Our state agency for vocational training teaches the licence for unmanned aircraft that take off vertically and cruise on a wing. The schools need one common electric training aircraft, which students will fly, pack, carry and sometimes break.

1. Supply 1,000 aircraft a year. Wings, tail surfaces and nose must each be replaceable on their own.
2. Take off and land vertically; cruise at about 20 m/s. With full payload it must still fly on its wing at 15 m/s.
3. Carry up to 1 kg in the nose: a camera with a body of 70 x 60 x 40 mm and a 40 mm lens barrel, looking straight down in hover and in cruise.
4. Take-off mass with that payload: at most 7 kg, the limit of the licence class.
5. At full throttle the lift must reach at least 1.3 times the loaded weight.
6. One charge gives 75 minutes of cruise besides a take-off and a landing. Our chargers serve six-cell lithium-polymer packs, 22.2 V.
7. Span at most 2.4 m. Taken apart for transport, no part is longer than 1.25 m.
8. One person assembles it in the field without tools, and with no loose plugs or linkages at the wings and tail.
9. It survives touchdown at 1 m/s with some sideways drift, and pull-ups of 3 g.
10. A short circuit in one drive must leave the autopilot, the controls and the other drives powered. One plug isolates the whole aircraft.
11. Outdoor use in dry weather, −10 to 40 °C.
12. The maker should be an established light-aircraft or model firm with access to composite lay-up, machining, casting, sheet metal, thermoforming, plastics and foam moulding, printing, woodwork, rubber parts and electronics assembly.

The designer's answer:

**What the numbers ask for**

The 7 kg limit is the hard one. The mass budget with battery is 6.06 kg, so 7.06 kg with the camera. Solid foam mouldings and the harness may bring that to 7.56 kg, an estimate to be settled on the scales. I size for 7.56 kg, or 74 N.

- Hover: 74 / 4 = 18.5 N a rotor.
- Slow flight: at a lift coefficient of 1.4, 0.52 m² of wing stalls at √(2 × 74 / (1.225 × 0.52 × 1.4)) = 12.9 m/s.
- Touchdown: ½ × 7.56 × 1² = 3.8 J. With about 15 mm of spring travel the peak is 500 N: 200 N on each front leg and 100 N at the rear. I add 50 N of drift.

**How it lifts, cruises and comes apart**

| Choice | Taken | Alternative, and why it loses |
|---|---|---|
| Lift and cruise | Four fixed lift rotors, one pusher | Tail-sitter: in hover the camera looks at the horizon. Tilting rotors: save the 0.33 kg cruise drive, but put moving joints under 19 N of hover thrust each |
| Wing joints | At 134 and 450 mm from the centre | Root joint only: a 956 mm half wing would pack, but a tip strike would scrap the part with boom, wiring and servo |
| Tail | V, two panels | Cross tail: three panels and joints to latch and stock |
| Surface drive | Servo stays inboard, coupling across the joint | Servo in the panel: a plug at four more joints |
| Rear support | Ventral fin as third leg | Legs under the booms: each about 165 mm long, so drift twists the booms |

The span is 2,180 mm. Chord is 258 mm, falling to 190 mm at the tip, with the twist running out from 2.9° to zero.

**Spars that slide, latches that only hold**

At 3 g and 7.06 kg an outer panel lifts about 50 N, centred 580 mm outside the root joint; the inner wing adds 37 N at 158 mm. That makes 35 N m. The 12.8 x 10.8 mm main spar has a section modulus of 101 mm³, so alone it sees about 345 MPa, or 370 MPa at 7.56 kg. Good carbon tube stands about 600 MPa. The rear spar is a reserve in bending and stops the wing turning.

The spars slide into carbon tubes with 0.2 and 0.3 mm of play; the looser rear fit absorbs error in their pitch. Rocker latches on the nylon joint frames stop withdrawal. At the roots a latch alone would lastingly hold about 22 N, by estimate, against the 56 N of a wing's two rotors. So a 5 mm pin, pushed in by hand under the hatch, passes through the main cross tube and spar on each side; a spring ball keeps it in, and a cord round the tube keeps it with the aircraft. Even if the rotors prised the wing out over the joint's upper rim, the pull would be 56 × 231 / 17 = 761 N, or 761 / (2 × 5 × 1) = 76 MPa on the spar's two walls. The holes lie at mid-height, where lift bends the tubes least. A seven-contact connector in each root mates as the wing slides home.

**Turning a surface across an open joint**

Each servo sits on its surface's hinge line. A steel stud 7 mm behind that line and a pin 7 mm ahead of it enter two slots in the servo's arm. The pair passes pure torque, so a panel's play on its spars does not move the surface. With 0.05 mm of play in each slot, free movement is 0.05 / 7 rad = 0.4°. Full throw at 22 m/s should take about 0.09 N m; the servo is rated at 0.14 and stalls at 0.4 N m, which is 0.4 / 0.014 = 29 N a slot.

**Lift and cruise drives**

- Lift: direct-drive motors with 16 x 5.5 inch propellers. 17 N takes 0.37 N m and 28 N takes 0.62, against 0.42 rated and 0.63 peak. With the balance point 430 mm behind the nose tip, a front rotor carries 19 N and needs 0.42 N m. Loaded hover therefore uses the whole continuous rating. The windings' heat at 40 °C must be worked out before release, and a larger motor fitted if it is too much.
- Boom: 20 x 18 mm carbon tube. 28 N at 333 mm from the main clamp bends it about 1.3 mm.
- Cruise: a 15 x 10 inch pusher gives 35 N at rest, at 1.14 N m peak. Cruise should draw about 10 A.

**Balancing a heavy nose**

The 2.45 kg pack slides 120 mm aft when the camera goes in: 2.45 × 120 = 294 kg mm, against 1 × 289 for the camera. The empty nose takes the front of the pack through a 124 x 79 mm window.

**Standing on two legs and a fin**

The front legs are one bow of 4 mm 7075-T6, which carries its bending across the belly. At the 22 mm wide middle, 200 N × 92 mm / 59 mm³ = 312 MPa. The 50 N of drift, if all on one foot, adds 50 × 93 / 59 = 79, which makes 391 against a yield of about 480. The knees bend to an inside radius of 28 mm, which stretches the outer fibre by 4 / 60 = 6.7%. That is close to what this temper allows, so the strip is cut along the grain.

The fin's 8 x 5 mm spar is glass fibre, so the aerial beside it stays in tune. Drift bends it to 50 N × 175 mm / 42.6 mm³ = 205 MPa. The upward load on its slant adds to that; the sum must be set against the wound tube's strength, which the supplier has to state.

**Materials and processes at 1,000 a year**

| Pieces | Material | Process | What it asks of the shape |
|---|---|---|---|
| Fuselage, nose, hatches, fin, wings, tails, control surfaces | Bead foam | Moulded | 3 mm trailing edges so that beads fill them; pockets along the pull |
| Joint frames, servo boxes, studs, hatch latch and post, fin shoe | PA6 | Injection-moulded | Draft; latches formed without slides |
| Boom seats, tail and fin supports, drive horns, servo arms, firewall | PA6-GF30 | Injection-moulded | Windows or later drilling for cross bores |
| Nose and tail reinforcements; leg, belly, fixing, cover, avionics floor and autopilot plates | Plywood | Laser-cut | Flat |
| Cable and wing covers, hatch rim and tongue, antenna and radio plates | ABS | Die-cut | Flat |
| Battery tray, tube reinforcements | PC | Die-cut | Flat |
| Motor mounts and trays, boom clamps | 6061-T6 | Milled, anodised | Few set-ups |
| Cross plate | 6061-T6 | Laser-cut | Flat |
| Leg bow | 7075-T6 | Laser-cut, bent | Two wide bends |
| Cruise controller cover | 6063-T6 | Sawn from finned extrusion | One section |
| Drive studs | 303 stainless | Turned | Pin diameter equals bar |
| Circuit boards | FR4 | Etched and placed | Sockets with retaining legs |

Bought: carbon and glass tubes, wing pins, motors, controllers, propellers, servos, hinges, battery, avionics, connectors and screws.

**Power and wiring**

All five drives at peak draw 4 × 30 + 60 = 180 A, the whole rating of the battery plug, and the autopilot and servo supplies come on top. The throttles must therefore be capped together before release. Each wing and the cruise drive has its own 63 A fuse; each lift controller has 35 A behind that. The autopilot and servo supplies are fused separately. Leads are 8 AWG from the battery, 12 AWG to the wings and 16 AWG to the lift drives. Foam holds heat in, so the cruise controller lies on a finned cover in the belly's airstream. Hoses from the pitot tube and both cheeks stay within the nose.

**Assembly and service**

Plates, tail support and fin go into the open right shell, and the left shell closes over them on six pegs. The distribution board and autopilot deck slide in from the front; the cross tubes follow. Frames, motor and legs come next. Wings and booms are built on the bench; once they are on, the root pins go in through the hatch. An outer panel or tail holds no electrics, so its replacement only has to latch.

**Check against the brief**

- Separate replacement, no tools, no loose plugs or linkages: met; wings, tails and nose latch by hand, and plugs and couplings mate as they close. Assembly by one person: to be tried.
- Vertical take-off and landing, cruise at 20 m/s: to be tested.
- Flight at 15 m/s: stall calculated at 12.9 m/s; to be tested.
- Camera: fit met; the body passes the window crosswise, 70 x 40 mm in 124 x 79, and the barrel has 2 mm all round in its 44 mm port. It looks straight down with the fuselage level; the pitch in cruise is still to be worked out.
- 7 kg with full payload: **missed**, at 7.06 kg by budget and perhaps 7.56. At the higher figure, 0.44 kg of payload stays in class. A smaller pack would cut endurance. Still, it must shrink to 18.5 Ah, which saves 2.45 × 3.5 / 22 = 0.39 kg, and foam and harness must lose 0.17 kg more, plus whatever the longer legs and fin add; the balance then has to be worked out again.
- Lift of 1.3 times weight: 4 × 28 / 74 = 1.5; to be tested.
- 75 minutes: 80% of 22 Ah, less 2 Ah for hover, gives about 90 minutes at 10 A, or 77 with 18.5 Ah; to be tested. The smaller pack lasts 75 minutes only up to 12.8 / 1.25 = 10.2 A, so the cruise current must be measured before that pack is ordered.
- 22.2 V six-cell pack: met.
- Span 2.4 m: met, 2.18 m.
- Longest part 1.25 m: met; an inner wing's boom with parked propellers is 1,096 mm, the fuselage without nose 1,030 mm.
- Touchdown: **missed**, since a tilt of 3° can put an upright pusher blade on the floor. The leg bow stays below yield; the fin spar isn't yet shown to hold. Longer legs and a longer fin will be bent harder, so theirs must be worked out before the test.
- 3 g: the main spar sees 370 of about 600 MPa; to be tested.
- Fault isolation: provided by separate fuses; their order of blowing is to be tested. One plug isolates everything: met.
- −10 to 40 °C: to be tested, once the pack's capacity in the cold and the lift motors' heat are known.
- Volume of 1,000: suits the moulds chosen; not costed.
- Maker: still to be chosen; the processes above lie within the trades listed, apart from die-cutting, anodising and board etching, which can be bought in.

Weak spots, of which the first must be mended:

- A vertical pusher blade clears the floor by only 199 − 190.5 = 8.5 mm. It turns 151 mm behind the fin's foot, so a nose-up tilt of 3° at touchdown brings it to the floor. It is turned level by hand before take-off, with the battery unplugged, and run only in the air: the autopilot holds it off until the landing radar shows 2 m. Landing can still find it upright, so legs and fin must grow, at a cost in weight; 20 mm more would give 28.5 mm and about 10°.
- The rear lift discs pass over the ailerons' inner corners, by an estimated 15 mm at full up.
- A forgotten root pin leaves two rotors' 56 N to the short-time strength of the latch, so both pins are checked before the hatch is closed. Their lasting hold is to be proved by test before the first flight.

**Too heavy for its class, too low at the stern**

The model that follows has none of these changes yet: longer legs and fin, smaller pack, lighter foam and harness, joint throttle cap. Legs and fin hold up the first flight; the others hold up delivery.

design.py (build123d, millimetres) builds the pieces and their assembly, and ends with product, the parts list, where each made piece names the folder of its shop programs. Its other words: bodies: what moves as one, the first standing still; joins: how the copies of a body hold; joints: a tree, each at 0 in the pose drawn; holds_by: the pair that keeps a setting, or hand, or load; cables: drawn only; order: each copy with the way it comes from, and how far; show: about six seconds of the product at work; carries: the load of its use; yearly: how many are made in a year; spec: the ratings, loads, sizes and flows of such a product; drives: what moves each axis; tools: tool points with their payload; balances: it walks, flies, swims or balances. Part 1 of 4:

FILE: design.py
"""Electric lift-plus-cruise VTOL trainer: foam airframe, four lift rotors, one pusher, V-tail.

The aircraft's datum is the floor under the nose tip: +x along the left wing, +y aft, +z up.
Airframe mouldings are drawn on that datum; side is +1 for the left piece and -1 for the right.
"""
import functools
import math

from build123d import *


LEFT, RIGHT = 1, -1
SIDES = (LEFT, RIGHT)
LOW = (Align.CENTER, Align.CENTER, Align.MIN)
HIGH = (Align.CENTER, Align.CENTER, Align.MAX)
DRAFT, LEAST_DRAFT = 1, 0.011  # injection mouldings: degrees on rims, and mm a mm on ribs and latches

# ---- fuselage skin
LENGTH = 1140
NOSE_JOINT = 184
NOSE_Z = 155  # height of the nose tip
# y, half width, belly, deck, height of the widest line
FUSELAGE_ROWS = [(NOSE_JOINT, 81, 90, 235, 162), (280, 86, 87, 242, 163), (400, 87, 87, 245, 165), (520, 84, 91, 245, 170),
                 (620, 76, 101, 242, 176), (720, 64, 118, 237, 183), (820, 52, 135, 231, 188), (920, 44, 148, 226, 192),
                 (1030, 38, 160, 225, 196), (LENGTH, 30, 171, 225, 198)]
# y, share of the section at the nose joint
NOSE_ROWS = [(0, 0.06), (2, 0.13), (6, 0.22), (13, 0.33), (24, 0.45), (40, 0.57), (60, 0.68), (85, 0.78), (115, 0.87), (150, 0.95), (NOSE_JOINT, 1)]
CHEEKS, CHIN = 0.9, 0.6  # powers of that share: the nose is blunter below
DECK_FULL, BELLY_FULL = 2.7, 3.0  # fullness of the section: 2 is an ellipse

# ---- wing
HALF_SPAN = 1090
ROOT_X, JOINT_X = 134, 450  # the two wing joints
LE_Y, LE_Z, CHORD, INCIDENCE = 352, 204, 258, 2.9
TIP_LE_Y, TIP_LE_Z, TIP_CHORD, TIP_INCIDENCE = 358, 205, 190, 0
WING_THICK, WING_CAMBER = 0.12, 0.04  # NACA 4412
TRAILING_EDGE = 3  # the least that the foam fills
TIP_ROUND = 24
# distance from the tip, leading edge set back, share of the thickness
TIP_ROWS = [(TIP_ROUND, 0, 1), (16, 1, 0.96), (9, 4, 0.84), (3, 10, 0.6), (0, 18, 0.3)]
FAIRING_X, FAIRING_AFT, FAIRING_SINK = 122, 46, 1  # where the root fairing leaves the wing, how far it runs on aft, how deep its foot lies
# share of the way round the section from the upper trailing edge, width of the fairing's foot on the fuselage
FAIRING_ROWS = [(0, 4), (0.12, 13), (0.25, 12), (0.38, 16), (0.5, 28), (0.67, 22), (0.88, 16), (1, 4)]

# ---- V-tail and fin
TAIL_DIHEDRAL, TAIL_TOE = 32, 6
TAIL_ROOT = (44, 1090, 221)  # where the hinge line leaves the root joint
TAIL_SPAN = 360
TAIL_AHEAD, TAIL_BEHIND = 140, 42  # root chord on either side of the hinge
TAIL_TIP_AHEAD, TAIL_TIP_BEHIND = 66, 42
TAIL_THICK = 0.10
FIN_TOP = 170
FIN_ROOT, FIN_TIP = (890, 1054, 20), (1006, 1046, 12)  # leading edge, trailing edge, thickness
FIN_NOSE, FIN_TAPER, FIN_EDGE = 0.4, 20, 0.4  # share of the chord, length of the taper, share of the thickness

# ---- booms and rotors
BOOM_X, BOOM_Z, BOOM_D = 365, 178, 20
ROTOR_Y = (95, 785)
PUSHER_Z = 199

# ---- foam and joint frames
EPO, FOAM_WALL = 29, 8  # g/L of the bead foam; wall of the nose and the hatch. Wings and tails are solid
WEB, RIM = 2.5, 1.5  # walls of the joint frames
WING_FRAME, NOSE_FRAME, TAIL_FRAME = 9, 8, 8  # how far each frame wraps its foam
FRAME_BEAM = (414, 536)  # y between which the fuselage's frames have a double rim
GLUE = 0.05
SLOT_PLAY, SLOT_FLARE = 0.15, (1, 3)  # round the plates in the shells; width and depth of each slot's lead-in
SEAM_PEG, SEAM_PEGS = (7, 5.5, 8), [(197, 225), (345, 98), (560, 110), (780, 222), (830, 144), (900, 219)]  # root, tip and length; y, z
LATCH_GAP, LATCH_TOP, LATCH_BITE, CATCH = 1.7, 3.5, 0.8, 1.4  # inside of the latches
ROOT_LATCH = (592, 12, 18)  # y, width of the barb, length of the press tab
JOINT_LATCH = (452, 20, 8)  # under the wing
RIM_RIBS, RIM_RIB = (512, 452), (10, 2)  # y of the rib across the top of the root frame and of the panel's frame; its width and height
WING_PEG, PEG, LEAD_IN = 372, (4, 0.2), 0.5  # y; diameter and play of the frames' pegs
TAIL_LATCH, NOSE_LATCH = (-85, 8, 8), (20, 7)
BALANCE_Y = 430  # the balance eye under each wing root, at 30% of the chord
NOSE_PEGS = [(x, z) for x in (-69, 69) for z in (140, 178)]
NOSE_WINDOW = (124, 111, 190)  # width, sill and lintel: the battery passes, and a camera crosswise
NOSE_PLUGS = [(-22, 203), (22, 203)]
NOSE_VENT, STATIC_PORT = (68, 146), (6, 9, 2.4, 6)  # y, z; diameter and length of the port, and of its nipple
CAMERA_Y, CAMERA_PORT = 141, (44, 52)  # under the payload plate: diameter inside and at the belly
CAMERA_STRAP, CAMERA_SLOTS = (10, 1.5), (48, 56, 13, 3)  # one strap ahead of the lens and one behind it; their slots' pitch across and along, length and width
NOSE_ROOM = ((22, 12), (32, 10), (50, 9), (80, 8.5), (115, FOAM_WALL), (150, FOAM_WALL))  # y and wall, square to the axis
NOSE_SLOTS = [((0, 101), 76, 10), ((0, 221), 56, 11)]  # lightening: middle, length, width

# ---- spars: y, z, spar, sleeve, x of the end in the outer panel
SPARS = ((428, 209.5, 12.8, 15.3, 750), (515, 205, 10.7, 13.3, 570))  # ground to slide in bores of 13 and 11; the rear one's play takes up the error in their pitch
SPAR_WALL, SLEEVE_WALLS, SLIDE_PLAY, SPAR_START = 1, 2.3, 0.2, 2
SLEEVE_BOSS = (2.3, 10, 6)  # wall; height on the fuselage's frames and on the outer panels'
CROSS_TUBE, SLEEVE_OVER, TUBE_PLATE = 253.5, 5, 2
WING_PIN, WING_PIN_PLAY = (5, 20, 30), (0.04, 0.3)  # diameter, length and x of the pins that lock the main spars; play in the cross tube and in the spar
TIP_SPAR, TIP_SPAR_D = (725, 900), 12.9  # glued into the end of the main sleeve
TAIL_TUBE_AT, TAIL_TUBE = -62, (8, 6, -44, 250)  # outside, bore, from, to
TAIL_PEGS = ((-108, 3), (-34, 0))  # the first lies off the chord, so that a tail seats on its own side only; the second steadies the hinge line
TAIL_SLEEVE, SLEEVE_WALL, SUPPORT_WEB = (-46, -20), 1.8, (30, 9)  # half width of the web, and how far it hangs below the sockets
PLUG_Y, PLUG_Z, PLUG_PAD, DSUB_POWER = 472, 208, 3.2, 6.9  # D-sub in the wing root
DSUB_A = (39.2, 12.5, 33.3, 25.25, 28.8)  # IEC 60807 shell A (7W2): flange, screw pitch, inside of the plug's shroud, cut-out for rear mounting
DSUB_E = (30.8, 12.5, 25, 16.92, 20.5)  # IEC 60807 shell E (9 pins)
DSUB_HIGH, DSUB_WALL, DSUB_FLANK = (8.36, 11.4), 0.45, 10  # heights of that shroud and cut-out; the shroud's wall; degrees of the D

# ---- control surfaces
AILERON_HINGE = ((JOINT_X, 556), (895, 536))
AILERON_HINGES_X = (600, 733, 865)
RUDDERVATOR_END, RUDDERVATOR_HINGES = 298, (45, 155, 265)
AILERON_UP, AILERON_DOWN, TAIL_UP, TAIL_DOWN = 22, 28, 28, 20
HINGE_GAP, BEVEL = 0.6, 31
HINGE_SHANK, HINGE_REACH, HINGE_NOTCH = 2.6, 17, (10, 6)
SERVO_BACK = 1.2  # mouth of the servo box behind the joint
SERVO_CASE, SERVO_AXIS, SERVO_EARS = (24, 12), -6, (-20.3, 8.3)
SERVO_EAR_Z, SERVO_FOOT = -15.5, -32
SERVO_BOX = (-25, 16.5, 8.7)  # ends along the chord, half height
HORN_Z, SURFACE_Z = 4.7, 6.7  # faces of the drive horn's plate, along the hinge
# The coupling passes a pure torque: the stud behind the hinge line and the pin ahead of it lie in two slots of the servo's arm, which also centres them.
# With 0.05 of play in each slot, 14 apart, a surface is free by 0.4 degrees, wherever its panel sits on the spars.
STUD_ARM, SLOT_FIT, PEG_ARM, HORN_REACH = 7, 0.05, 20, 12
HORN_BOSS, HORN_SPIGOT, STUD_SEAT = (7, 12.2), 16, 6  # width and top of the boss; length in the torque tube; depth of the stud's pin in the boss
DRIVE_PIN, DRIVE_PIN_SEAT, HORN_CORE = (4, 18), 3.97, 3.4  # pressed through the horn's boss, which is cored between pin and stud
DROOP, NOTCH_PLAY = 30, 0.4  # degrees at which the panel's frame stops the pin; room ahead of the pin
TORQUE_TUBE, TORQUE_TUBE_LENGTHS = (5, 4), (425, 275)  # outside and bore; in an aileron and a ruddervator
DRIVE_STUD, STUD_PILOT = (4.2, 18.5, 2, 8), (1.6, 11)  # pin and its length, thread and its length; tap drill and its depth in the horn
STUD_RELIEF, STUD_POINT, STUD_EYE = (1.5, 1.1), (1, 2), (1.5, 9.5)  # diameter and length; tip and length of the point; cross hole and its depth below the shoulder
ARM_Z, ARM_DISC, ARM_END, ARM_FUNNEL = (-6.5, -3.3, -0.3), 7.1, 9.5, (3.8, 4.3)  # underside, throat and mouth; radius; reach of each fork; start and half width of its funnel

# ---- fuselage rooms
BAY_STOP, BAY_END, BAY_HALF, BAY_FLOOR, BAY_ROOF = 481, 520, 62, 110, 213  # the floor steps up at the stop, which the battery cannot pass
AVIONICS_END, AVIONICS_HALF = 670, 48
CONE = ((AVIONICS_END, 42, 136, 213), (LENGTH, 17.3, 184, 210))  # y, half width, floor, roof
FIREWALL, TAIL_PLATE = 4.5, 2
GROOVE_Y, GROOVE_Z, GROOVE_DEEP = (198, 404), 196, 8  # cable grooves in the side walls
GROOVE_STUDS = [(233, 183), (369, 183)]
SWITCH_AT = (570, 160)  # arming switch in the right side
FLOOR_Z, FLOOR_Y = 127, (BAY_STOP + 1, 668)  # the avionics floor is glued down on solid foam
FLOOR_EARS, HEAD_ROOM = (70, (FLOOR_Y[0], 518)), (4, 2.5)  # its ears in the side walls, beside the battery's socket; half width and depth of the channels for its screws' heads
POSTS = [(x, y) for x in (-33, 33) for y in (534, 602)]
FRONT_POSTS = [(x, 491) for x in (-26, 26)]  # under the board, beside the battery's socket
BOARD_Z, AUTOPILOT_Z, RADIO_Z = 140, 171.6, 204.6
PDB_WIDE, PDB_ENDS, PDB_HOLE, BOARD_CORNER = 92, (-82, 42), 3.2, 2  # about the middle of the four posts
# Keyed power plugs: width, thickness, length of the socket, of the plug outside it and inside it, pitch and diameter of the pins
QS10, XT60, XT30 = (34, 16, 22, 26, 12, 17, 6), (15.5, 8.2, 16, 8.5, 7.5, 7.2, 4.3), (10.2, 5.2, 13, 7, 6, 5, 2)
# Right-angle sockets, to the AMASS drawings: diameter of the poles, mouth ahead of them, length of the body, side of plus; pitch of the two retaining legs, their place ahead of the poles, their section
XT60PW, XT30PW = (2.5, 16.35, 18.2, -1, (13.5, 6, 0.4, 1.5)), (1.7, 13.1, 9, 1, (11, 10, 0.8, 0.8))
PIN_LENGTH, PIN_PLAY = 2.6, 0.2  # below a socket's body; in their holes
# Sockets on the distribution board: kind, middle of the poles, turn, and the right-angle form if it lies
BATTERY_INLET, CRUISE_OUTLET = (QS10, (0, -71), 180, None), (XT60, (0, 10), 180, XT60PW)
WING_OUTLETS = [(XT60, (side * 40, -54), -side * 90, None) for side in SIDES]
REGULATOR_PADS = ((-25, 22), (-22.5, 22))
SENSE_PLUG = (31, 20)
ESC_ORIGIN, ESC_SLOPE, ESC_SEAT = (0, 725, 119), 10, 7.5
ESC_COVER, ESC_SCREWS = (50, 92, 1.5), [(x, y) for x in (-20, 20) for y in (-41, 41)]
ESC_FINS = (7, 4.8, 1.4, 4)  # count, pitch, thickness, height
TRAY_Y = 191
TRAY, BATTERY_PAD, PAD_X = (110, BAY_STOP - 1 - TRAY_Y, 1.5), (20, 280, 1.5), 31  # two hook-and-loop strips keep the pack from sliding
BATTERY, BATTERY_Y = (91, 200, 64), 140  # balances the empty nose; with 1 kg in the nose it is strapped 120 further aft, 20 short of the stop
STRAP_SLOTS, STRAP = (216, 310, 380, 450), (20, 1.5)
STRAPS_Y = STRAP_SLOTS[:2]
PAYLOAD_Z, PAYLOAD_PLATE = 108, ((84, 32), (NOSE_JOINT - WEB, 59))  # y and half width at each end
DECK = 260  # clear above the fuselage
STUD = (6, 9, 1.75)  # plastic screw stud: outside, length, pilot hole
STUD_FLANGE, STUD_WINGS = (26, 8, 2), (24, 1.6)  # they hold 0.55 N m in the foam, and the screw is set with 0.2

# ---- hatches, legs and aerials
HATCH_SEAT, HATCH_Y, HATCH_SHOULDER, HATCH_HALF = 220, (222, 528), (338, 366), (56, 71)
COVER_END, COVER_HALF, COVER_SCREWS = 650, 52, [(-42.5, 546), (42.5, 546)]
SEAM, LEDGE = 1, 9
LATCH_AT, LATCH_BUSH = (0, 211, 238.6), (3.2, 2.3, 4.8)  # the bush that it turns on: outside, bore, length
LATCH_FOOT = (18, 2)  # under the deck
LATCH_DETENT = (6.3, (229, 239), 238.9, 5)  # x, ends, axis and diameter of the two ridges on the hatch that the latch clicks between
FINGER_NOTCH = ((-24, 213, 226), 20, (227, 231))  # floor and diameter of the well in the deck; y of the rear end and z of the top of the rebate under the hatch's edge
LEG_Y, LEG_TOP, LEG_KNEE, LEG_SPLAY = 280, 95, 66, 39
LEG_SHEET, LEG_BEND, LEG_WIDTH, LEG_FOOT = 4, 28, (22, 11), 3  # bent to 7 thicknesses, across the grain
LEG_EARS, LEG_SCREWS = (36, 22, 30, 43, 50), (38, 11)  # width, and x where they begin, are full and end; x and y of the screws
LEG_PLATE = (92, 60)
SHOE_TOP, SHOE_WALL, SHOE_RIBS = 94, 1.2, (985, 1005, 1025)
FIN_SEAT = ((890, 153), (1054, 171))  # the fin's top, let into the belly
AERIAL, AERIAL_FOOT, AERIAL_LEAN, AERIAL_AIR = (6, 195), (0, 1012, 12), 14, 4  # it ends short of its hole's floor and takes no landing load
FIN_SPAR, FIN_SPAR_FOOT = (8, 5, 195), (0, 1024, 12)  # outside, bore and length; it leans like the aerial
FIN_SUPPORT, FIN_WINDOW = (-32, 7), ((8, 19.5), (-25.5, 0))  # ends of the web along the spar, from its top; a window on each side for leads and air
FIN_FLANGE, FIN_TAB = ((-27, 1), 10, 21.3), (-20, -7)  # ends, length and inner face of each flange on the plywood; ends of the tab through it
PUCK_Y, PUCK_Z, PUCK_D = 712, 234, 48

# ---- boom fittings and drives
SEAT_Z, SEAT_SIZE = 190.5, (45, 20)
CLAMP, CLAMP_SCREW_X, CLAMP_GAP, CLAMP_HOLE, CLAMP_CORNER = (36, 10, 12.5), 14, 0.2, 3.2, 1
BOOM_LENGTH = 755  # over the motor mounts
MOUNT_END = (BOOM_LENGTH - (ROTOR_Y[1] - ROTOR_Y[0])) / 2
MOUNT_WIDE, MOUNT_TOP, MOUNT_DECK, MOUNT_FLOOR, MOUNT_CORNER = 35, 23, 2.5, 1.3, 8  # the deck lifts the rear propellers clear of the raised ailerons
MOUNT_POCKET, MOUNT_POCKET_Y = (32, 72), -30.5  # room for the speed controller
MOUNT_STEP, MOUNT_COLLAR, POCKET_CORNER, SHAFT_HOLE = 43.5, 60, 6.5, 12
MOUNT_SCREWS = [(x, y) for y in (47, 55.5) for x in (-13.5, 13.5)]
BOOM_DOWEL, DOWEL_SEAT, MOUNT_DOWEL_Y = (3, 6), 2.97, 52  # through the boom's top wall: one in each mount, one in the main clamp
WIRE_SLOT, BOOM_SLOT = (12, 17, 32), (12, 42, 4)  # width, length, y; width, length, corner
GROMMET = (1, 1.3, 0.8)  # wall, reach and thickness of the flange
MOTOR_PCD, LIFT_MOTOR = 25, (56, 27)  # four M3 on a 25 circle; bell diameter and height
LIFT_PROP, PUSHER_PROP = (16, 5.5), (15, 10)  # inches: diameter and pitch
PROP_HUB, PROP_SCREWS = 4.5, 6
PROP_ANGLES = (2, 6, -6, 0)
PUSHER_ANGLE, CROSS_PLATE, CROSS_REACH, CRUISE_MOTOR = 16, 2.5, 25, (42, 50)
POCKET_X, POCKET_Y, POCKET_ROOF = (240, 377), (450, 494), 209  # junction board pocket
WING_COVER, WING_COVER_Z = ((230, 354), (440, 504)), 194
WING_COVER_STUDS = [(x, y) for x in (245, 327) for y in (444, 500)]
WING_BOARD, WING_BOARD_X, WING_BOARD_HOLES, WING_BOARD_HOLE = (60, 42), 296, (-12, 12), 2.4
# Sockets on the wing board, as on the distribution board; y of the signal inlet; the header's three outlets, and its length, width and height
WING_INLET = (XT60, (XT60PW[1] - WING_BOARD[0] / 2, -4), -90, XT60PW)
LIFT_OUTLETS = [(XT30, (WING_BOARD[0] / 2 - XT30PW[1], y), 90, XT30PW) for y in (14.2, -14.2)]
SIGNAL_INLET, HEADER_PORTS, HEADER = 11, (5.08, 0, -5.08), (14, 14.2, 9)
FILM_END, LEAD_GROOVE = 350, 408


def blend(rows, y):
    """A row at y, on curves through the given rows that never overshoot them."""
    steps = [b[0] - a[0] for a, b in zip(rows, rows[1:])]
    rates = [[(v - u) / h for u, v in zip(a, b)] for a, b, h in zip(rows, rows[1:], steps)]
    slopes = [rates[0], *([2 * p * q / (p + q) if p * q > 0 else 0 for p, q in zip(a, b)] for a, b in zip(rates, rates[1:])), rates[-1]]
    k = max([0] + [i for i, r in enumerate(rows[:-1]) if r[0] <= y])
    h = steps[k]
    t = (y - rows[k][0]) / h
    return [(1 + 2 * t) * (1 - t) ** 2 * a + t * (1 - t) ** 2 * h * p + t * t * (3 - 2 * t) * b + t * t * (t - 1) * h * q
            for a, b, p, q in zip(rows[k], rows[k + 1], slopes[k], slopes[k + 1])]


def between(a, b, t):
    return a + (b - a) * t


def spline(points, closed=False):
    return Edge.make_spline([Vector(p) for p in points], periodic=closed, parameters=list(range(len(points) + closed)))


def hull_points(half, belly, deck, mid, full=(DECK_FULL, BELLY_FULL), count=32):
    """(x, z) round a fuselage section, starting beside the keel."""
    points = []
    for k in range(count):
        turn = 2 * math.pi * (k + 0.5) / count
        across, up = math.sin(turn), -math.cos(turn)
        n, high = (full[0], deck - mid) if up > 0 else (full[1], mid - belly)
        reach = (abs(across) ** n + abs(up) ** n) ** (-1 / n)
        points.append((half * reach * across, mid + high * reach * up))
    return points


def hull_section(y, grow=0.0, size_at=None):
    """The fuselage or nose section at station y, grown all round."""
    station = y if size_at is None else size_at
    _, half, belly, deck, mid = blend(FUSELAGE_ROWS, max(station, NOSE_JOINT))
    full = (DECK_FULL, BELLY_FULL)
    if station < NOSE_JOINT:
        share = blend(NOSE_ROWS, station)[1]
        half, belly, deck, mid = half * share ** CHEEKS, between(NOSE_Z, belly, share ** CHIN), between(NOSE_Z, deck, share), between(NOSE_Z, mid, share)
        full = tuple(between(2, n, share ** 2) for n in full)
    return Face(Wire([spline([(x, y, z) for x, z in hull_points(half + grow, belly - grow, deck + grow, mid, full)], closed=True)]))


def foil_line(s, thick, camber):
    """Camber and half thickness of a four-digit section at the share s of its chord."""
    rise = camber * ((0.8 * s - s * s) / 0.16 if s < 0.4 else (0.2 + 0.8 * s - s * s) / 0.36)
    return rise, 5 * thick * (0.2969 * math.sqrt(s) - 0.126 * s - 0.3516 * s ** 2 + 0.2843 * s ** 3 - 0.1036 * s ** 4)


def foil_points(lead, height, chord, thick, camber=0.0, incidence=0.0, grow=0.0, edge=TRAILING_EDGE):
    """(aft, up) from the upper trailing edge round the nose to the lower one, grown all round."""
    def point(turn):
        s = 1 - math.cos(turn / 2)
        rise, half = foil_line(s, thick, camber)
        return Vector(s * chord, rise * chord - math.copysign(half * chord + s * edge / 2, turn))
    points = []
    for k in range(-12, 13):
        turn = k * math.pi / 12
        along = (point(min(turn + 0.001, math.pi)) - point(max(turn - 0.001, -math.pi))).normalized()
        p = point(turn) + Vector(along.Y, -along.X) * grow + Vector(grow * (k / 12) ** 8, 0)
        p = p.rotate(Axis.Z, -incidence)
        points.append((lead + p.X, height + p.Y))
    return points


def foil_wire(points):
    return Wire([spline(points), Edge.make_line(points[-1], points[0])])


def foil_face(points):
    return Face(foil_wire(points))


def wing_station(x):
    """Leading edge, its height, chord and incidence at x."""
    t = max(x - JOINT_X, 0) / (HALF_SPAN - JOINT_X)
    return between(LE_Y, TIP_LE_Y, t), between(LE_Z, TIP_LE_Z, t), between(CHORD, TIP_CHORD, t), between(INCIDENCE, TIP_INCIDENCE, t)


def wing_heights(x, y):
    """Heights of the wing's underside, middle and top."""
    lead, height, chord, incidence = wing_station(x)
    s = min(max((y - lead) / chord, 0), 1)
    rise, half = foil_line(s, WING_THICK, WING_CAMBER)
    mid, half = height + rise * chord - (y - lead) * math.tan(math.radians(incidence)), half * chord + s * TRAILING_EDGE / 2
    return mid - half, mid, mid + half


def wing_section(x, grow=0.0, setback=0.0, share=1.0):
    lead, height, chord, incidence = wing_station(x)
    return foil_face([(x, y, z) for y, z in foil_points(lead + setback, height + setback / 6, chord - setback, WING_THICK * share, WING_CAMBER * (1 - setback / 60), incidence, grow)])


def tail_station(span):
    """Leading edge (from the hinge) and chord of a tail panel."""
    t = max(span, 0) / TAIL_SPAN
    ahead = between(TAIL_AHEAD, TAIL_TIP_AHEAD, t)
    return -ahead, ahead + between(TAIL_BEHIND, TAIL_TIP_BEHIND, t)


def tail_section(span, grow=0.0, setback=0.0, share=1.0):
    """In the tail's own axes: x aft from the hinge, y through the thickness, z along the hinge."""
    lead, chord = tail_station(span)
    return foil_face([(a, b, span) for a, b in foil_points(lead + setback, 0, chord - setback, TAIL_THICK * share, grow=grow)])


def fin_section(z, grow=0.0):
    lead, trail, thick = (between(a, b, z / FIN_TOP) for a, b in zip(FIN_TIP, FIN_ROOT))
    shoulder, half, edge = between(lead, trail, FIN_NOSE), thick / 2 + grow, FIN_EDGE * thick / 2 + grow
    with BuildLine() as outline:
        Spline([(half * math.cos(k * math.pi / 8), shoulder - (shoulder - lead + grow) * math.sin(k * math.pi / 8), z) for k in range(9)], tangents=[(0, -1, 0), (0, 1, 0)])
        for side in SIDES:
            flank = Line((side * half, shoulder, z), (side * half, trail - FIN_TAPER, z))
            TangentArc(flank @ 1, (side * edge, trail + grow, z), tangent=(0, 1, 0))
        Line((-edge, trail + grow, z), (edge, trail + grow, z))
    return Face(Wire(outline.edges()))


def tail_plane(side):
    """The tail's axes on the aircraft."""
    rise, toe = math.radians(TAIL_DIHEDRAL), math.radians(TAIL_TOE)
    out, aft = Vector(side * math.cos(rise), 0, math.sin(rise)), Vector(0, 1, 0)
    return Plane((side * TAIL_ROOT[0], *TAIL_ROOT[1:]), x_dir=aft * math.cos(toe) - out * math.sin(toe), z_dir=out * math.cos(toe) + aft * math.sin(toe))


def handed(part, side):
    return part if side == LEFT else part.mirror(Plane.YZ)


@functools.cache
def hull_skin():
    with BuildPart() as skin:
        loft([hull_section(between(NOSE_JOINT + WEB, LENGTH - FIREWALL, k / 14)) for k in range(15)])
    return skin.part


@functools.cache
def hull_inside():
    with BuildPart() as inside:
        loft([hull_section(between(NOSE_JOINT, LENGTH, k / 12), -FOAM_WALL) for k in range(13)])
    return inside.part


def on_hull(y, z):
    """The point of the fuselage's left side at this station and height."""
    _, half, belly, deck, widest = blend(FUSELAGE_ROWS, y)
    n, high = (DECK_FULL, deck - widest) if z > widest else (BELLY_FULL, widest - belly)
    return Vector(half * (1 - abs((z - widest) / high) ** n) ** (1 / n), y, z)


@functools.cache
def fairing_skin():
    """The left wing root: each point of the section sweeps round from the wing onto the fuselage."""
    root, grown = (foil_points(LE_Y, LE_Z, CHORD, WING_THICK, WING_CAMBER, INCIDENCE, grow) for grow in (0, 1))
    sweeps = []
    for k, ((y, z), (out_y, out_z)) in enumerate(zip(root, grown)):
        share = k / (len(root) - 1)
        wide, aft = blend(FAIRING_ROWS, share)[1], FAIRING_AFT * (2 * share - 1) ** 6
        foot = on_hull(y + (out_y - y) * wide + aft, z + (out_z - z) * wide) - (FAIRING_SINK, 0, 0)
        sweeps.append((Vector(FAIRING_X, y, z), on_hull(y, z), foot))
    rings = [foil_wire([between(between(a, b, t), between(b, c, t), t) for a, b, c in sweeps]) for t in (0, 0.15, 0.35, 0.55, 0.78, 1)]
    buried, end = (foil_wire([(x, y, z) for y, z in root]) for x in (20, ROOT_X - WEB))
    lofts = [Shell.make_loft(wires) for wires in ((end, rings[0]), rings, (rings[-1], buried))]
    return Solid(Shell([Face(end), Face(buried), *[face for skin in lofts for face in skin.faces()]])).fix()


@functools.cache
def nose_skin():
    with BuildPart() as skin:
        loft([hull_section(y) for y, _ in NOSE_ROWS[:-1]] + [hull_section(NOSE_JOINT - WEB)])
    return skin.part


@functools.cache
def outer_skin():
    with BuildPart() as skin:
        loft([wing_section(JOINT_X + WEB), wing_section(HALF_SPAN - TIP_ROUND)], ruled=True)
        loft([wing_section(HALF_SPAN - inset, setback=back, share=share) for inset, back, share in TIP_ROWS])
    return skin.part


@functools.cache
def tail_skin():
    with BuildPart() as skin:
        loft([tail_section(WEB), tail_section(TAIL_SPAN - TIP_ROUND)], ruled=True)
        loft([tail_section(TAIL_SPAN - inset, setback=back, share=share) for inset, back, share in TIP_ROWS])
    return skin.part


# ---------------------------------------------------------------- planes and plain solids

def servo_plane(side, tail=False):
    """A servo and its surface: z along the hinge, away from the servo; x toward the trailing edge."""
    if tail:
        return tail_plane(side).offset(-SERVO_BACK)
    a, b = (Vector(side * x, y, wing_heights(x, y)[1]) for x, y in AILERON_HINGE)
    along, chord = (b - a).normalized(), Vector(0, 30, wing_heights(JOINT_X, a.Y + 30)[1] - a.Z)
    return Plane(a - along * SERVO_BACK, x_dir=chord - along * chord.dot(along), z_dir=along)


AILERON_END = AILERON_HINGE[1][0] - JOINT_X
AILERON_HINGES = [x - JOINT_X for x in AILERON_HINGES_X]
STUD_Z = HORN_Z + STUD_SEAT  # the drive stud's shoulder
HORN_ROOM = STUD_ARM + HORN_BOSS[0] / 2 + HINGE_GAP  # what the horn needs ahead of the hinge line
WING_BOARD_Z = POCKET_ROOF - STUD_FLANGE[2]  # it lies on the flanges of its studs, which are glued flat to the pocket's roof
TAIL_SERVO = Plane.XY.offset(-SERVO_BACK)  # in the tail's axes
ESC_PLANE = Plane(Pos(ESC_ORIGIN) * Rot(X=ESC_SLOPE))
LEG_HOLES = [(side * LEG_SCREWS[0], way * LEG_SCREWS[1]) for side in SIDES for way in SIDES]
AERIAL_WAY = Vector(0, 0, 1).rotate(Axis.X, AERIAL_LEAN)
FIN_SUPPORT_PLANE = Plane(Vector(FIN_SPAR_FOOT) + AERIAL_WAY * FIN_SPAR[2], x_dir=(1, 0, 0), z_dir=Vector(1, 0, 0).cross(AERIAL_WAY))  # y up the spar, z forward
CONE_TAPER = math.degrees(math.atan2(CONE[0][1] - CONE[1][1], CONE[1][0] - CONE[0][0]))


def slab(xs, ys, zs, corner=0.0, along=Axis.Z):
    """A block between three pairs of limits, with round corners about one axis."""
    block = Solid.make_box(*(abs(b - a) for a, b in (xs, ys, zs)), Plane((min(xs), min(ys), min(zs))))
    return block.fillet(corner, block.edges().filter_by(along)) if corner else block


def rod(start, way, d, length):
    return Solid.make_cylinder(d / 2, length, Plane(start, z_dir=way))


def stud_shape(grow=0.0):
    """A post with a flange at its mouth, on z = 0, and two wings along x."""
    (d, length, _), (long, wide, thick), (span, blade) = STUD, STUD_FLANGE, STUD_WINGS
    with BuildPart() as anchor:
        for z, share in ((-thick, 1), (-length, 0.85)):
            with BuildSketch(Plane.XY.offset(z)):
                Rectangle(share * span + 2 * grow, share * blade + 2 * grow)
        loft()
        Cone(d / 2 - 0.12 + grow, d / 2 + grow, length, align=HIGH)
        with BuildSketch():
            SlotOverall(long + 2 * grow, wide + 2 * grow)
        extrude(amount=-thick)
    return anchor.part


def stud_place(mouth, out, along=(1, 0, 0)):
    return Plane(mouth, x_dir=along, z_dir=out).location


def both(half):
    return -half, half


def mid(pair):
    return sum(pair) / 2


def size(pair):
    return pair[1] - pair[0]


def hatch_outline(grow=0.0, beyond=0.0):
    """Plan of the main hatch, grown all round and carried on aft."""
    narrow, wide = (half + grow for half in HATCH_HALF)
    half = [(narrow, HATCH_Y[0] - grow), (narrow, HATCH_SHOULDER[0]), (wide, HATCH_SHOULDER[1]), (wide, HATCH_Y[1] + grow + beyond)]
    with BuildSketch() as plan:
        Polygon(*half, *[(-x, y) for x, y in half[::-1]], align=None)
        corners = plan.vertices().group_by(Axis.Y)
        fillet(corners[1] + corners[2], 30)
        fillet(plan.vertices().group_by(Axis.Y)[0], 34 + grow)
    return plan.sketch


def cover_outline(grow=0.0):
    with BuildSketch() as plan:
        ends = (HATCH_Y[1] + SEAM - 2 * grow, COVER_END + grow)
        with Locations((0, mid(ends))):
            Rectangle(2 * (COVER_HALF + grow), size(ends))
        fillet(plan.vertices().group_by(Axis.Y)[-1], 16 + grow)
    return plan.sketch


def upright(plan, low, high):
    """The solid over a plan between two heights."""
    return Solid.extrude(plan.face().moved(Pos(Z=low)), (0, 0, high - low))


def sideways(outline, near, far):
    """The solid through a (y, z) outline between two values of x."""
    return Solid.extrude(Plane.YZ.offset(near) * Face(outline.face().outer_wire()), (far - near, 0, 0))


def cone_section(y, half, floor, roof):
    with BuildSketch(Plane.XZ.offset(-y)) as section:
        with Locations((0, mid((floor, roof)))):
            RectangleRounded(2 * half, roof - floor, 6)
    return section.sketch.face()


def tail_wall(side):
    """The inner face of the tail cone's wall: x aft, y up, z toward the left wing."""
    aft = Vector(0, 1, 0).rotate(Axis.Z, side * CONE_TAPER)
    return Plane(Vector(side * CONE[1][1], LENGTH, 0) - aft * LENGTH, x_dir=aft, z_dir=aft.cross(Vector(0, 0, 1)))


def tail_support_plane():
    """The plane of both tail tubes, from the point where their axes cross."""
    start, way = tail_plane(LEFT).from_local_coords((TAIL_TUBE_AT, 0, 0)), tail_plane(LEFT).z_dir
    return Plane(start - way * (start.X / way.X), x_dir=(1, 0, 0), z_dir=Vector(1, 0, 0).cross(way)), start.X / way.X


def tail_support_ways():
    x = tail_plane(LEFT).z_dir.X
    return [Vector(side * x, math.sqrt(1 - x * x), 0) for side in SIDES]


def tail_support_reach():
    """Bottom and mouth of each socket, along its tube."""
    return [tail_support_plane()[1] + span for span in TAIL_SLEEVE]


def tail_support_web(grow=0.0):
    near, far = tail_support_reach()
    rise, (half, below) = tail_support_ways()[0].Y, SUPPORT_WEB
    return slab(both(half + grow), (rise * near - below - grow, rise * (far - 4)), both(WEB / 2 + grow))


def tail_support_room():
    """Room for the left socket, open toward the centre plane."""
    near, far = tail_support_reach()
    way, reach = tail_support_ways()[0], TAIL_TUBE[0] / 2 + SLEEVE_WALL + 0.3
    up = Vector(-way.Y, way.X, 0) * reach
    corners = [way * (near - 0.3) - up, way * (far + 0.3) - up, way * (far + 0.3) + up]
    outline = Wire.make_polygon([(-1, corners[0].Y, 0), *corners, (-1, corners[2].Y, 0)])
    return Solid.extrude(Face(outline).moved(Pos(Z=-reach)), (0, 0, 2 * reach))


# ---------------------------------------------------------------- foam mouldings

@functools.cache
def tail_stub():
    with BuildPart() as stub:
        loft([tail_section(span, grow) for span, grow in ((-44, 7), (-24, 3), (-TAIL_FRAME - 1, 0))], ruled=True)
        extrude(tail_section(-TAIL_FRAME - 1), TAIL_FRAME + 1 - WEB, dir=(0, 0, 1))
    return tail_plane(LEFT) * stub.part


@functools.cache
def fin_body():
    (y0, z0), (y1, z1) = FIN_SEAT
    with BuildPart() as fin:
        loft([fin_section(SHOE_WALL), fin_section(FIN_TOP + 5)], ruled=True)
        split(bisect_by=Plane((0, y0, z0), z_dir=(0, z0 - z1, y1 - y0)), keep=Keep.BOTTOM)
    return fin.part


@functools.cache
def fuselage_body():
    """The left half of the fuselage, solid, with its wing root and tail root."""
    with BuildPart() as body:
        add(hull_skin())
        add(fairing_skin())
        add(tail_stub())
        add(slab((0, 200), (0, LENGTH - FIREWALL), (0, 300)), mode=Mode.INTERSECT)
    return body.part


def plate_slot(half, ys, zs, bears=0):
    """A slot for a plate, flared at the centre plane. The plate bears on its floor (0) or its roof (1), and has play on the other sides."""
    wide, deep = SLOT_FLARE
    ys, zs = (ys[0] - SLOT_PLAY, ys[1] + SLOT_PLAY), (zs[0] - SLOT_PLAY * bears, zs[1] + SLOT_PLAY * (1 - bears))
    return Solid.make_loft([Wire.make_polygon([(x, ys[0] - g, zs[0] - g), (x, ys[1] + g, zs[0] - g), (x, ys[1] + g, zs[1] + g), (x, ys[0] - g, zs[1] + g)])
                            for x, g in ((-deep, 2 * wide), (deep, 0), (half + SLOT_PLAY, 0))], ruled=True)


def seam_pegs(side):
    """The left shell's pegs, or the right shell's holes for them, drawn for a left hand."""
    root, tip, length = SEAM_PEG
    play, more = (0, 0) if side == LEFT else (GLUE, 1)
    return [Solid.make_cone(root / 2 + play, between(root, tip, 1 + more / length) / 2 + play, length + more, Plane((0, y, z), z_dir=(-side, 0, 0))) for y, z in SEAM_PEGS]


def finger_well():
    """Ahead of the hatch on the right, drawn for a left hand."""
    (x, y, z), d, _ = FINGER_NOTCH
    return Solid.make_cone(d / 2, d / 2 + 2, 60, Plane((-x, y, z)))


def latch_post_shape(grow=0.0):
    """From its foot under the deck up to z = 0."""
    deep = LATCH_AT[2] - BAY_ROOF
    return Solid.make_cone(STUD[0] / 2 + grow + deep * LEAST_DRAFT, STUD[0] / 2 + grow, deep, Plane.XY.offset(-deep))


@functools.cache
def fuselage_rooms():
    """What the mould's core forms in the left shell."""
    rooms = [
        slab(both(BAY_HALF), (NOSE_JOINT - 10, BAY_STOP), (BAY_FLOOR, BAY_ROOF), 6, Axis.Y),  # battery bay
        slab(both(BAY_HALF), (BAY_STOP - 5, BAY_END), (FLOOR_Z, BAY_ROOF), 6, Axis.Y),  # its rear end, over the plugs
        *[slab(both(BATTERY[0] / 2 + 5), (y - STRAP[0] / 2 - 2, y + STRAP[0] / 2 + 2), (BAY_FLOOR - 2.5, BAY_FLOOR + 1)) for y in STRAP_SLOTS],  # the straps pass under the tray
        slab(both(NOSE_PEGS[-1][0] + 4), (NOSE_JOINT - 10, NOSE_JOINT + NOSE_FRAME - 0.5), (NOSE_PEGS[0][1] - 4, NOSE_PEGS[1][1] + 4)),  # for the nose's pegs
        slab(both(AVIONICS_HALF), (BAY_STOP - 5, AVIONICS_END), (FLOOR_Z, BAY_ROOF - 0.5), 3, Axis.Y),  # avionics bay
        *[slab(both(x + HEAD_ROOM[0]), (y - HEAD_ROOM[0], y + HEAD_ROOM[0]), (FLOOR_Z - HEAD_ROOM[1], FLOOR_Z + 1)) for x, y in POSTS + FRONT_POSTS if x > 0],
        Solid.make_loft([cone_section(*row).outer_wire() for row in CONE], ruled=True),  # tail cone
        upright(hatch_outline(SEAM), HATCH_SEAT, 260),  # hatch seat
        upright(hatch_outline(-LEDGE), BAY_ROOF - 8, HATCH_SEAT + 1),  # hatch opening
        upright(cover_outline(SEAM), HATCH_SEAT - 4, 260),  # seat of the avionics cover
        slab(both(COVER_HALF - 4.5), (BAY_END - 4, COVER_END - 14), (BAY_ROOF - 8, HATCH_SEAT + 1)),  # avionics opening
        slab(both(21), (COVER_END - 5, COVER_END + 7), (HATCH_SEAT - 1.2, HATCH_SEAT + 1.2)),  # slot for the cover's tongue
        plate_slot(AVIONICS_HALF + 3, FLOOR_Y, (FLOOR_Z, FLOOR_Z + 3)),  # slot for the avionics floor
        plate_slot(*FLOOR_EARS, (FLOOR_Z, FLOOR_Z + 3)),  # and for its ears
        sideways(tube_plate_outline(), 0, BAY_HALF + TUBE_PLATE),  # recess for the tube reinforcement
        slab((0, BAY_HALF + GROOVE_DEEP), GROOVE_Y, (GROOVE_Z - 6, GROOVE_Z + 6), 5, Axis.X),  # cable groove
        *[stud_place((BAY_HALF, y, z), (-1, 0, 0), (0, 1, 0)) * stud_shape(GLUE) for y, z in GROOVE_STUDS],
        slab((0, ROOT_X + 10), (PLUG_Y - 21, PLUG_Y + 21), (PLUG_Z - 8, PLUG_Z + 8), 3, Axis.X),  # way to the wing plug
        *[rod((0, y, z), (1, 0, 0), sleeve + 2 * GLUE, ROOT_X + 10) for y, z, _, sleeve, _ in SPARS],
        plate_slot(LEG_PLATE[0] / 2, (LEG_Y - LEG_PLATE[1] / 2, LEG_Y + LEG_PLATE[1] / 2), (LEG_TOP, LEG_TOP + 6), 1),
        *[slab(both(LEG_SCREWS[0] + 5), (LEG_Y + y - 5, LEG_Y + y + 5), (LEG_TOP + 2, LEG_TOP + 8.5)) for y in both(LEG_SCREWS[1])],  # over the leg nuts
        slab(both(100), (LEG_Y - 12, LEG_Y + 12), (70, LEG_TOP + 0.3)),  # leg recess
        slab(both(LEG_EARS[4] + 1), (LEG_Y - LEG_EARS[0] / 2 - 1, LEG_Y + LEG_EARS[0] / 2 + 1), (70, LEG_TOP + 0.3)),
        ESC_PLANE * slab(both(ESC_COVER[0] / 2 + 0.5), both(ESC_COVER[1] / 2 + 0.5), (-12, 42)),  # cruise controller well
        ESC_PLANE * plate_slot(ESC_COVER[0] / 2 + 5, both(ESC_COVER[1] / 2 + 5), (ESC_SEAT, ESC_SEAT + 3)),
        *[tail_support_plane()[0] * room for room in (tail_support_room(), tail_support_web(GLUE))],
        tail_wall(LEFT) * Solid.extrude(Face(tail_plate_outline().face().outer_wire()), (0, 0, -20)),
        slab(both(15), (1090, 1128), (150, 190), 4),  # air outlet, and the way of the motor leads
        *[hole.intersect(slab(both(10), (900, 1100), (FIN_SEAT[0][1], FIN_TOP + 10))).solid() for hole in fin_holes()],  # the spar and the aerial pass the belly
        rod((0, PUCK_Y, PUCK_Z - 2), (0, 0, 1), PUCK_D + 1, 20),  # seat of the antenna plate
        slab(both(7), (PUCK_Y - 40, PUCK_Y - 20), (200, 260), 4),  # way of the receiver's lead
        Pos(LATCH_AT) * latch_post_shape(GLUE),
    ]
    return rooms


def fuselage_side_holes(side):
    """Holes that are formed from outside: room for the wing frame's beam and bosses, and the arming switch."""
    holes = [rod((ROOT_X - 13, y, z), (1, 0, 0), sleeve + 5, 30) for y, z, _, sleeve, _ in SPARS]
    holes.append(slab((ROOT_X - WING_FRAME - GLUE, ROOT_X + 17), FRAME_BEAM, (180, 240)))
    return holes + [rod((AVIONICS_HALF - 5, *SWITCH_AT), (1, 0, 0), 8.1, 60)] * (side == RIGHT)


def tail_servo_pocket():
    """Slants along the tail's span, between two walls that lie along the mould's pull."""
    front, back, half = SERVO_BOX
    plane = servo_plane(LEFT, True)
    ends = (plane.from_local_coords((front - 0.15, 0, SERVO_EAR_Z - 1.5)).Y, plane.from_local_coords((back + 0.15, 0, 0)).Y)
    return (plane * slab(both(60), both(half - 0.1), (SERVO_FOOT - 2.2, 30))).intersect(slab((0, 200), ends, (0, 300))).solid()


def tail_tube_hole():
    return tail_plane(LEFT) * rod((TAIL_TUBE_AT, 0, -30), (0, 0, 1), TAIL_TUBE[0] + 0.3, 60)


@functools.cache
def shell_blank():
    with BuildPart() as shell:
        add(fuselage_body())
        for room in (*fuselage_rooms(), fin_body(), tail_servo_pocket(), tail_tube_hole()):
            add(room, mode=Mode.SUBTRACT)
    return shell.part


def fuselage_shell(side):
    with BuildPart() as shell:
        add(shell_blank())
        add(fuselage_side_holes(side), mode=Mode.SUBTRACT)
        if side == LEFT:
            add(seam_pegs(side))
        else:
            add([*seam_pegs(side), finger_well()], mode=Mode.SUBTRACT)
    return handed(shell.part, side)


def make_left_shell():
    return fuselage_shell(LEFT)


def make_right_shell():
    return fuselage_shell(RIGHT)


def nose_room():
    """The payload bay, open aft, with a rail on each side for the payload plate."""
    (front, narrow), (back, wide) = PAYLOAD_PLATE
    edge = [(between(narrow, wide, (y - front) / (back - front)) - 5, y) for y in (0, NOSE_JOINT + 6)]
    with BuildPart() as room:
        loft([hull_section(y, -wall) for y, wall in NOSE_ROOM] + [hull_section(NOSE_JOINT + 2, -FOAM_WALL, NOSE_JOINT)])
        with BuildSketch(Plane.XY.offset(PAYLOAD_Z + 3)):
            Polygon(*edge, (100, edge[1][1]), (100, 0), align=None)
            mirror(about=Plane.YZ)
        extrude(amount=30, dir=(0, 0, -1), mode=Mode.SUBTRACT)
    return room.part


def nose_vent(side):
    """Mouth of the static port in each cheek."""
    return Vector(side * 59.5, *NOSE_VENT)


def camera_port():
    """Widens downward through the belly."""
    inside, outside = CAMERA_PORT
    return Solid.make_cone(outside / 2, inside / 2, 24, Plane((0, CAMERA_Y, PAYLOAD_Z - 22)))


def make_nose(vents=True):
    with BuildPart() as nose:
        add(nose_skin())
        add(nose_room(), mode=Mode.SUBTRACT)
        extrude(Plane.XY.offset(PAYLOAD_Z) * Face(nose_plate_outline().face().outer_wire()), 3.5, dir=(0, 0, 1), mode=Mode.SUBTRACT)  # rebate for the payload plate
        add(rod((0, -1, NOSE_Z), (0, 1, 0), 6.1, 45), mode=Mode.SUBTRACT)  # pitot tube
        add(camera_port(), mode=Mode.SUBTRACT)
        for side in SIDES * vents:
            add(rod(nose_vent(side) + (side * 10, 0, 0), (-side, 0, 0), STATIC_PORT[0] + 2 * GLUE, 32), mode=Mode.SUBTRACT)
    return nose.part


def make_hatch():
    with BuildPart() as hatch:
        add(hull_skin())
        add([handed(fairing_skin(), side) for side in SIDES])
        add(upright(hatch_outline(), HATCH_SEAT + 1, 260), mode=Mode.INTERSECT)
        with BuildSketch() as hollow:
            add(hatch_outline(-LEDGE))
            with Locations((0, HATCH_Y[1])):
                RectangleRounded(42, 56, 3, mode=Mode.SUBTRACT)  # pad for the tongue
        add(hull_inside().intersect(upright(hollow.sketch, HATCH_SEAT, DECK)).solid(), mode=Mode.SUBTRACT)
        (x, _, _), wide, (deep, high) = FINGER_NOTCH
        add(slab((x - wide / 2, x + wide / 2), (HATCH_Y[0] - 1, deep), (HATCH_SEAT, high)), mode=Mode.SUBTRACT)  # a fingertip lifts it here
        x, ends, z, d = LATCH_DETENT
        add([rod((side * x, ends[0], z), (0, 1, 0), d, size(ends)) for side in SIDES])
    return hatch.part

def make_avionics_cover():
    with BuildPart() as cover:
        add(hull_skin())
        add(upright(cover_outline(), HATCH_SEAT + 1, 260), mode=Mode.INTERSECT)
        with Locations(*[(x, y, 260) for x, y in COVER_SCREWS]):
            Hole(3.25)
    return cover.part


def inner_wing_pockets():
    """Pockets that open downward in the left inner wing."""
    seats = [Solid.extrude(Plane.YZ.offset(BOOM_X - SEAT_SIZE[0] / 2 - 0.2) * seat_profile(spar, 0.2, 10).face().moved(Pos(spar[0], SEAT_Z)), (SEAT_SIZE[0] + 0.4, 0, 0)) for spar in SPARS]
    (x0, x1), (y0, y1) = WING_COVER
    lead = LEAD_GROOVE
    return [*seats,
            slab(POCKET_X, POCKET_Y, (180, POCKET_ROOF), 4),
            slab((x0 - 0.3, x1 + 0.3), (y0 - 0.3, y1 + 0.3), (180, WING_COVER_Z + 1.5), 3),
            *[stud_place((x, y, WING_COVER_Z + 1.5), (0, 0, -1)) * stud_shape(GLUE) for x, y in WING_COVER_STUDS],
            *[stud_place((WING_BOARD_X, PLUG_Y + y, WING_BOARD_Z), (0, 0, -1)) * stud_shape(GLUE) for y in WING_BOARD_HOLES],
            slab((POCKET_X[1] - 5, lead + 5), (POCKET_Y[1] - 12, POCKET_Y[1] - 2), (180, 198)),  # groove for the servo lead
            slab((lead - 4, lead + 2), (POCKET_Y[1] - 10, 545), (180, 198)),
            slab((lead - 4, lead + 10), (534, 552), (180, 203), 3)]


def inner_wing(side):
    with BuildPart() as wing:
        extrude(wing_section(ROOT_X + WEB), JOINT_X - ROOT_X - 2 * WEB, dir=(1, 0, 0))
        for y, z, d, _, _ in SPARS:
            add(rod((ROOT_X, y, z), (1, 0, 0), d + 2 * GLUE, JOINT_X), mode=Mode.SUBTRACT)
        add(slab((ROOT_X, ROOT_X + 26), (PLUG_Y - 21, PLUG_Y + 21), (PLUG_Z - 8, PLUG_Z + 8), 3, Axis.X), mode=Mode.SUBTRACT)  # room for the plug
        add(slab((ROOT_X, POCKET_X[0] + 6), (PLUG_Y - 13, PLUG_Y + 13), (198.5, 211.5), 3, Axis.X), mode=Mode.SUBTRACT)  # cable way
        for pocket in inner_wing_pockets():
            add(pocket, mode=Mode.SUBTRACT)
        front, back, _ = SERVO_BOX
        for end, foot in ((back, SERVO_EAR_Z - 1.5), (SERVO_EARS[1] + 3, SERVO_FOOT - 2)):  # stepped notch for the servo box
            add(servo_plane(LEFT) * slab((front - 0.15, end + 0.15), both(25), (foot - 0.15, 5)), mode=Mode.SUBTRACT)
    return handed(wing.part, side)


def make_left_inner_wing():
    return inner_wing(LEFT)


def make_right_inner_wing():
    return inner_wing(RIGHT)


def hinge_seats(stations, way):
    """Notch and hole for each hinge point, ahead of the hinge line (-1) or behind it (+1)."""
    long, wide = HINGE_NOTCH
    return [cut for z in stations for cut in (slab(both(long / 2), both(20), (z - wide / 2, z + wide / 2)), rod((0, 0, z), (way, 0, 0), HINGE_SHANK + 2 * GLUE, HINGE_REACH + 1))]


def fixed_surface(skin, plane, end, stations):
    """A wing or tail panel with the cut-out for its control surface."""
    with BuildPart() as panel:
        add(skin)
        horn = slab((-HORN_ROOM, 1), both(25), (-10, HORN_BOSS[1] + HINGE_GAP))
        for cut in (slab((-HINGE_GAP, 90), both(25), (-10, end + 1.5)), horn, *hinge_seats(stations, -1)):
            add(plane * cut, mode=Mode.SUBTRACT)
    return panel.part


def tube_groove(end):
    """Open toward the hinge, for the torque tube."""
    with BuildSketch() as groove, Locations((STUD_ARM - 20, 0)):
        SlotCenterToCenter(40, TORQUE_TUBE[0] + 2 * GLUE)
    return upright(groove.sketch, 0, end + 5)


def control_surface(skin, plane, end, stations, grooved=True):
    """An aileron or ruddervator, in the servo's axes, with a bevelled nose."""
    run = 19 * math.tan(math.radians(BEVEL))
    with BuildPart() as surface:
        with BuildSketch(Plane.XY.offset(SURFACE_Z)):
            Polygon((HINGE_GAP, 1), (HINGE_GAP, -1), (HINGE_GAP + run, -20), (80, -20), (80, 20), (HINGE_GAP + run, 20), align=None)
        extrude(amount=end - SURFACE_Z)
        add(plane.location.inverse() * skin, mode=Mode.INTERSECT)
        for cut in [tube_groove(end)] * grooved + hinge_seats(stations, 1):
            add(cut, mode=Mode.SUBTRACT)
        add(slab((-1, STUD_ARM + HORN_BOSS[0] / 2 + 0.2), both(20), (0, HORN_BOSS[1] + 0.1)), mode=Mode.SUBTRACT)  # for the drive horn
        add(rod((PEG_ARM, 0, 0), (0, 0, 1), 3.1, SURFACE_Z + HORN_REACH + 1), mode=Mode.SUBTRACT)
    return surface.part


def panel_holes():
    """From the left outer panel's root: holes for the two sleeves and the tip spar, and notches for the frame's bosses.."""
    tubes = [(y, z, sleeve, reach + SLEEVE_OVER) for y, z, _, sleeve, reach in SPARS] + [(*SPARS[0][:2], TIP_SPAR_D, TIP_SPAR[1])]
    return ([rod((JOINT_X, y, z), (1, 0, 0), d + 2 * GLUE, end - JOINT_X) for y, z, d, end in tubes]
            + [slab((JOINT_X, JOINT_X + WEB + SLEEVE_BOSS[2] + 0.2), (y - half, y + half), (180, 240)) for y, _, _, sleeve, _ in SPARS for half in [sleeve / 2 + SLEEVE_BOSS[0] + 0.2]])


@functools.cache
def outer_panel(side):
    with BuildPart() as panel:
        add(fixed_surface(outer_skin(), servo_plane(LEFT), AILERON_END, AILERON_HINGES))
        for hole in panel_holes():
            add(hole, mode=Mode.SUBTRACT)
    return handed(panel.part, side)


def make_left_outer_panel():
    return outer_panel(LEFT)


def make_right_outer_panel():
    return outer_panel(RIGHT)


@functools.cache
def make_left_aileron(grooved=True):
    return control_surface(outer_skin(), servo_plane(LEFT), AILERON_END, AILERON_HINGES, grooved)


def make_right_aileron():
    return make_left_aileron().mirror(Plane.XZ)


def make_tail_panel():
    with BuildPart() as panel:
        add(fixed_surface(tail_skin(), TAIL_SERVO, RUDDERVATOR_END, RUDDERVATOR_HINGES))
        add(rod((TAIL_TUBE_AT, 0, 0), (0, 0, 1), TAIL_TUBE[0] + 2 * GLUE, TAIL_TUBE[3]), mode=Mode.SUBTRACT)
    return panel.part


def make_ruddervator(grooved=True):
    return control_surface(tail_skin(), TAIL_SERVO, RUDDERVATOR_END, RUDDERVATOR_HINGES, grooved)


def fin_holes():
    """For the spar and for the aerial, which are slid in from the root and glued."""
    return [rod(FIN_SPAR_FOOT, AERIAL_WAY, FIN_SPAR[0] + 2 * GLUE, FIN_SPAR[2] + 40),
            rod(Vector(AERIAL_FOOT) - AERIAL_WAY * AERIAL_AIR, AERIAL_WAY, AERIAL[0] + 2 * GLUE, AERIAL[1] + 40)]


def make_fin():
    with BuildPart() as fin:
        add(fin_body())
        add(fin_holes(), mode=Mode.SUBTRACT)
    return fin.part


# ---------------------------------------------------------------- joint frames
# Each is drawn with its joint face on z = 0 and its rim rising along +z; the other hand is its mirror.

def wing_outline(z, grow):
    return foil_face([(y, up, z) for y, up in foil_points(LE_Y, LE_Z, CHORD, WING_THICK, WING_CAMBER, INCIDENCE, grow)])


def tail_outline(z, grow):
    return tail_section(0, grow).moved(Pos(Z=z))


def hull_outline(z, grow, station=NOSE_JOINT):
    _, half, belly, deck, widest = blend(FUSELAGE_ROWS, station)
    points = [(x, up, z) for x, up in hull_points(half + grow, belly - grow, deck + grow, widest)]
    return Face(Wire([spline(points[4:] + points[:4], closed=True)]))


def frame_cup(outline, depth, flare=0.0, servo=None):
    """A web with a drafted rim that wraps the foam; servo: where a servo box passes through it."""
    spread = depth * math.tan(math.radians(DRAFT)) + flare
    with BuildPart() as cup:
        loft([outline(0, GLUE + RIM), outline(depth, GLUE + RIM + spread)], ruled=True)
        if servo is not None:
            add(servo * servo_collar(depth, RIM + 0.3))
            add(servo * servo_collar(depth), mode=Mode.SUBTRACT)
        loft([outline(z, GLUE + spread * z / depth) for z in (WEB, depth + 1)], ruled=True, mode=Mode.SUBTRACT)
    return cup.part


def on_wing_rim(y, skin):
    """A place on a wing frame's rim, below (0) or on top (2): x along it, y outward."""
    before, at, after = (wing_heights(0, y + step)[skin] for step in (-3, 0, 3))
    return Pos(y, at) * Rot(Z=180 * (skin == 0) + math.degrees(math.atan2(after - before, 6))) * Pos(0, GLUE + RIM)


def wing_latch(root):
    """The latch of a wing joint: its place, width and tab."""
    (y, width, tab), skin = (ROOT_LATCH, 2) if root else (JOINT_LATCH, 0)
    return on_wing_rim(y, skin), width, tab


AT_AILERON = Pos(AILERON_HINGE[0][1], wing_heights(*AILERON_HINGE[0])[1]) * Rot(Z=math.degrees(math.asin(servo_plane(LEFT).x_dir.Z)))
TAIL_CHORD = TAIL_AHEAD + TAIL_BEHIND
ON_TAIL_RIM = Pos(TAIL_LATCH[0], -TAIL_CHORD * TAIL_THICK / 2 - TRAILING_EDGE / 2 * (TAIL_AHEAD + TAIL_LATCH[0]) / TAIL_CHORD - GLUE - RIM) * Rot(Z=180)
ON_NOSE_RIM = (Pos(0, FUSELAGE_ROWS[0][3] + GLUE + RIM), Pos(0, FUSELAGE_ROWS[0][2] - GLUE - RIM) * Rot(Z=180))


def tapered(rows):
    """A bar along z through rectangles: z, half width, bottom, top."""
    return Solid.make_loft([Wire.make_polygon([(-half, low, z), (half, low, z), (half, high, z), (-half, high, z)]) for z, half, low, high in rows], ruled=True)


def latch_tunnel(depth, width, tab):
    """The room under a latch, from its barb to beyond its tab."""
    ends = (-depth - 0.15, depth + tab + 1)
    return tapered([(z, width / 2 + 0.3 + grow, -0.2 - grow, LATCH_GAP + grow) for z in ends for grow in [(z - ends[0]) * LEAST_DRAFT]])


def latch(depth, width, tab):
    """A rocker on two legs: its barb snaps behind the other frame's catch, and a press on its tab lifts it off."""
    tip, pivot = -depth - 3.5, depth - 0.7
    with BuildPart() as rocker:
        add(tapered([(z, width / 2 + 0.2 - less, CATCH - LATCH_BITE, LATCH_TOP - less) for z in (tip, pivot, depth + tab) for less in [abs(z - pivot) * LEAST_DRAFT]]))
        with BuildSketch(Plane.ZY):  # the barb's lead-in
            Polygon((tip - 1, LATCH_GAP + 0.4), (tip - 1, 0), (-depth - 0.8, 0), (-depth - 0.8, CATCH - LATCH_BITE), align=None)
        extrude(amount=width, both=True, mode=Mode.SUBTRACT)
        add(slab(both(width / 2 + 2), (-0.9, LATCH_TOP - 0.3), (depth - 3, depth)))  # legs
    return rocker.part


def catch(depth, width):
    """The ramp on a rim that a latch rides up and drops behind."""
    with BuildPart() as ramp:
        with BuildSketch(Plane.ZY):
            Polygon((0.5, -0.8), (depth, -0.5), (depth, CATCH), (depth - 1, CATCH - 0.02), align=None)
        extrude(amount=width / 2, both=True)
    return ramp.part


def fasten(frame, depth, latches, latching):
    """A frame with latches on its rim, or with the catches for them. latches: place, width and tab."""
    with BuildPart() as fitted:
        add(frame)
        add([place * (latch(depth, width, tab) if latching else catch(depth, width)) for place, width, tab in latches])
        if latching:
            add([place * latch_tunnel(depth, width, tab) for place, width, tab in latches], mode=Mode.SUBTRACT)
    return fitted.part
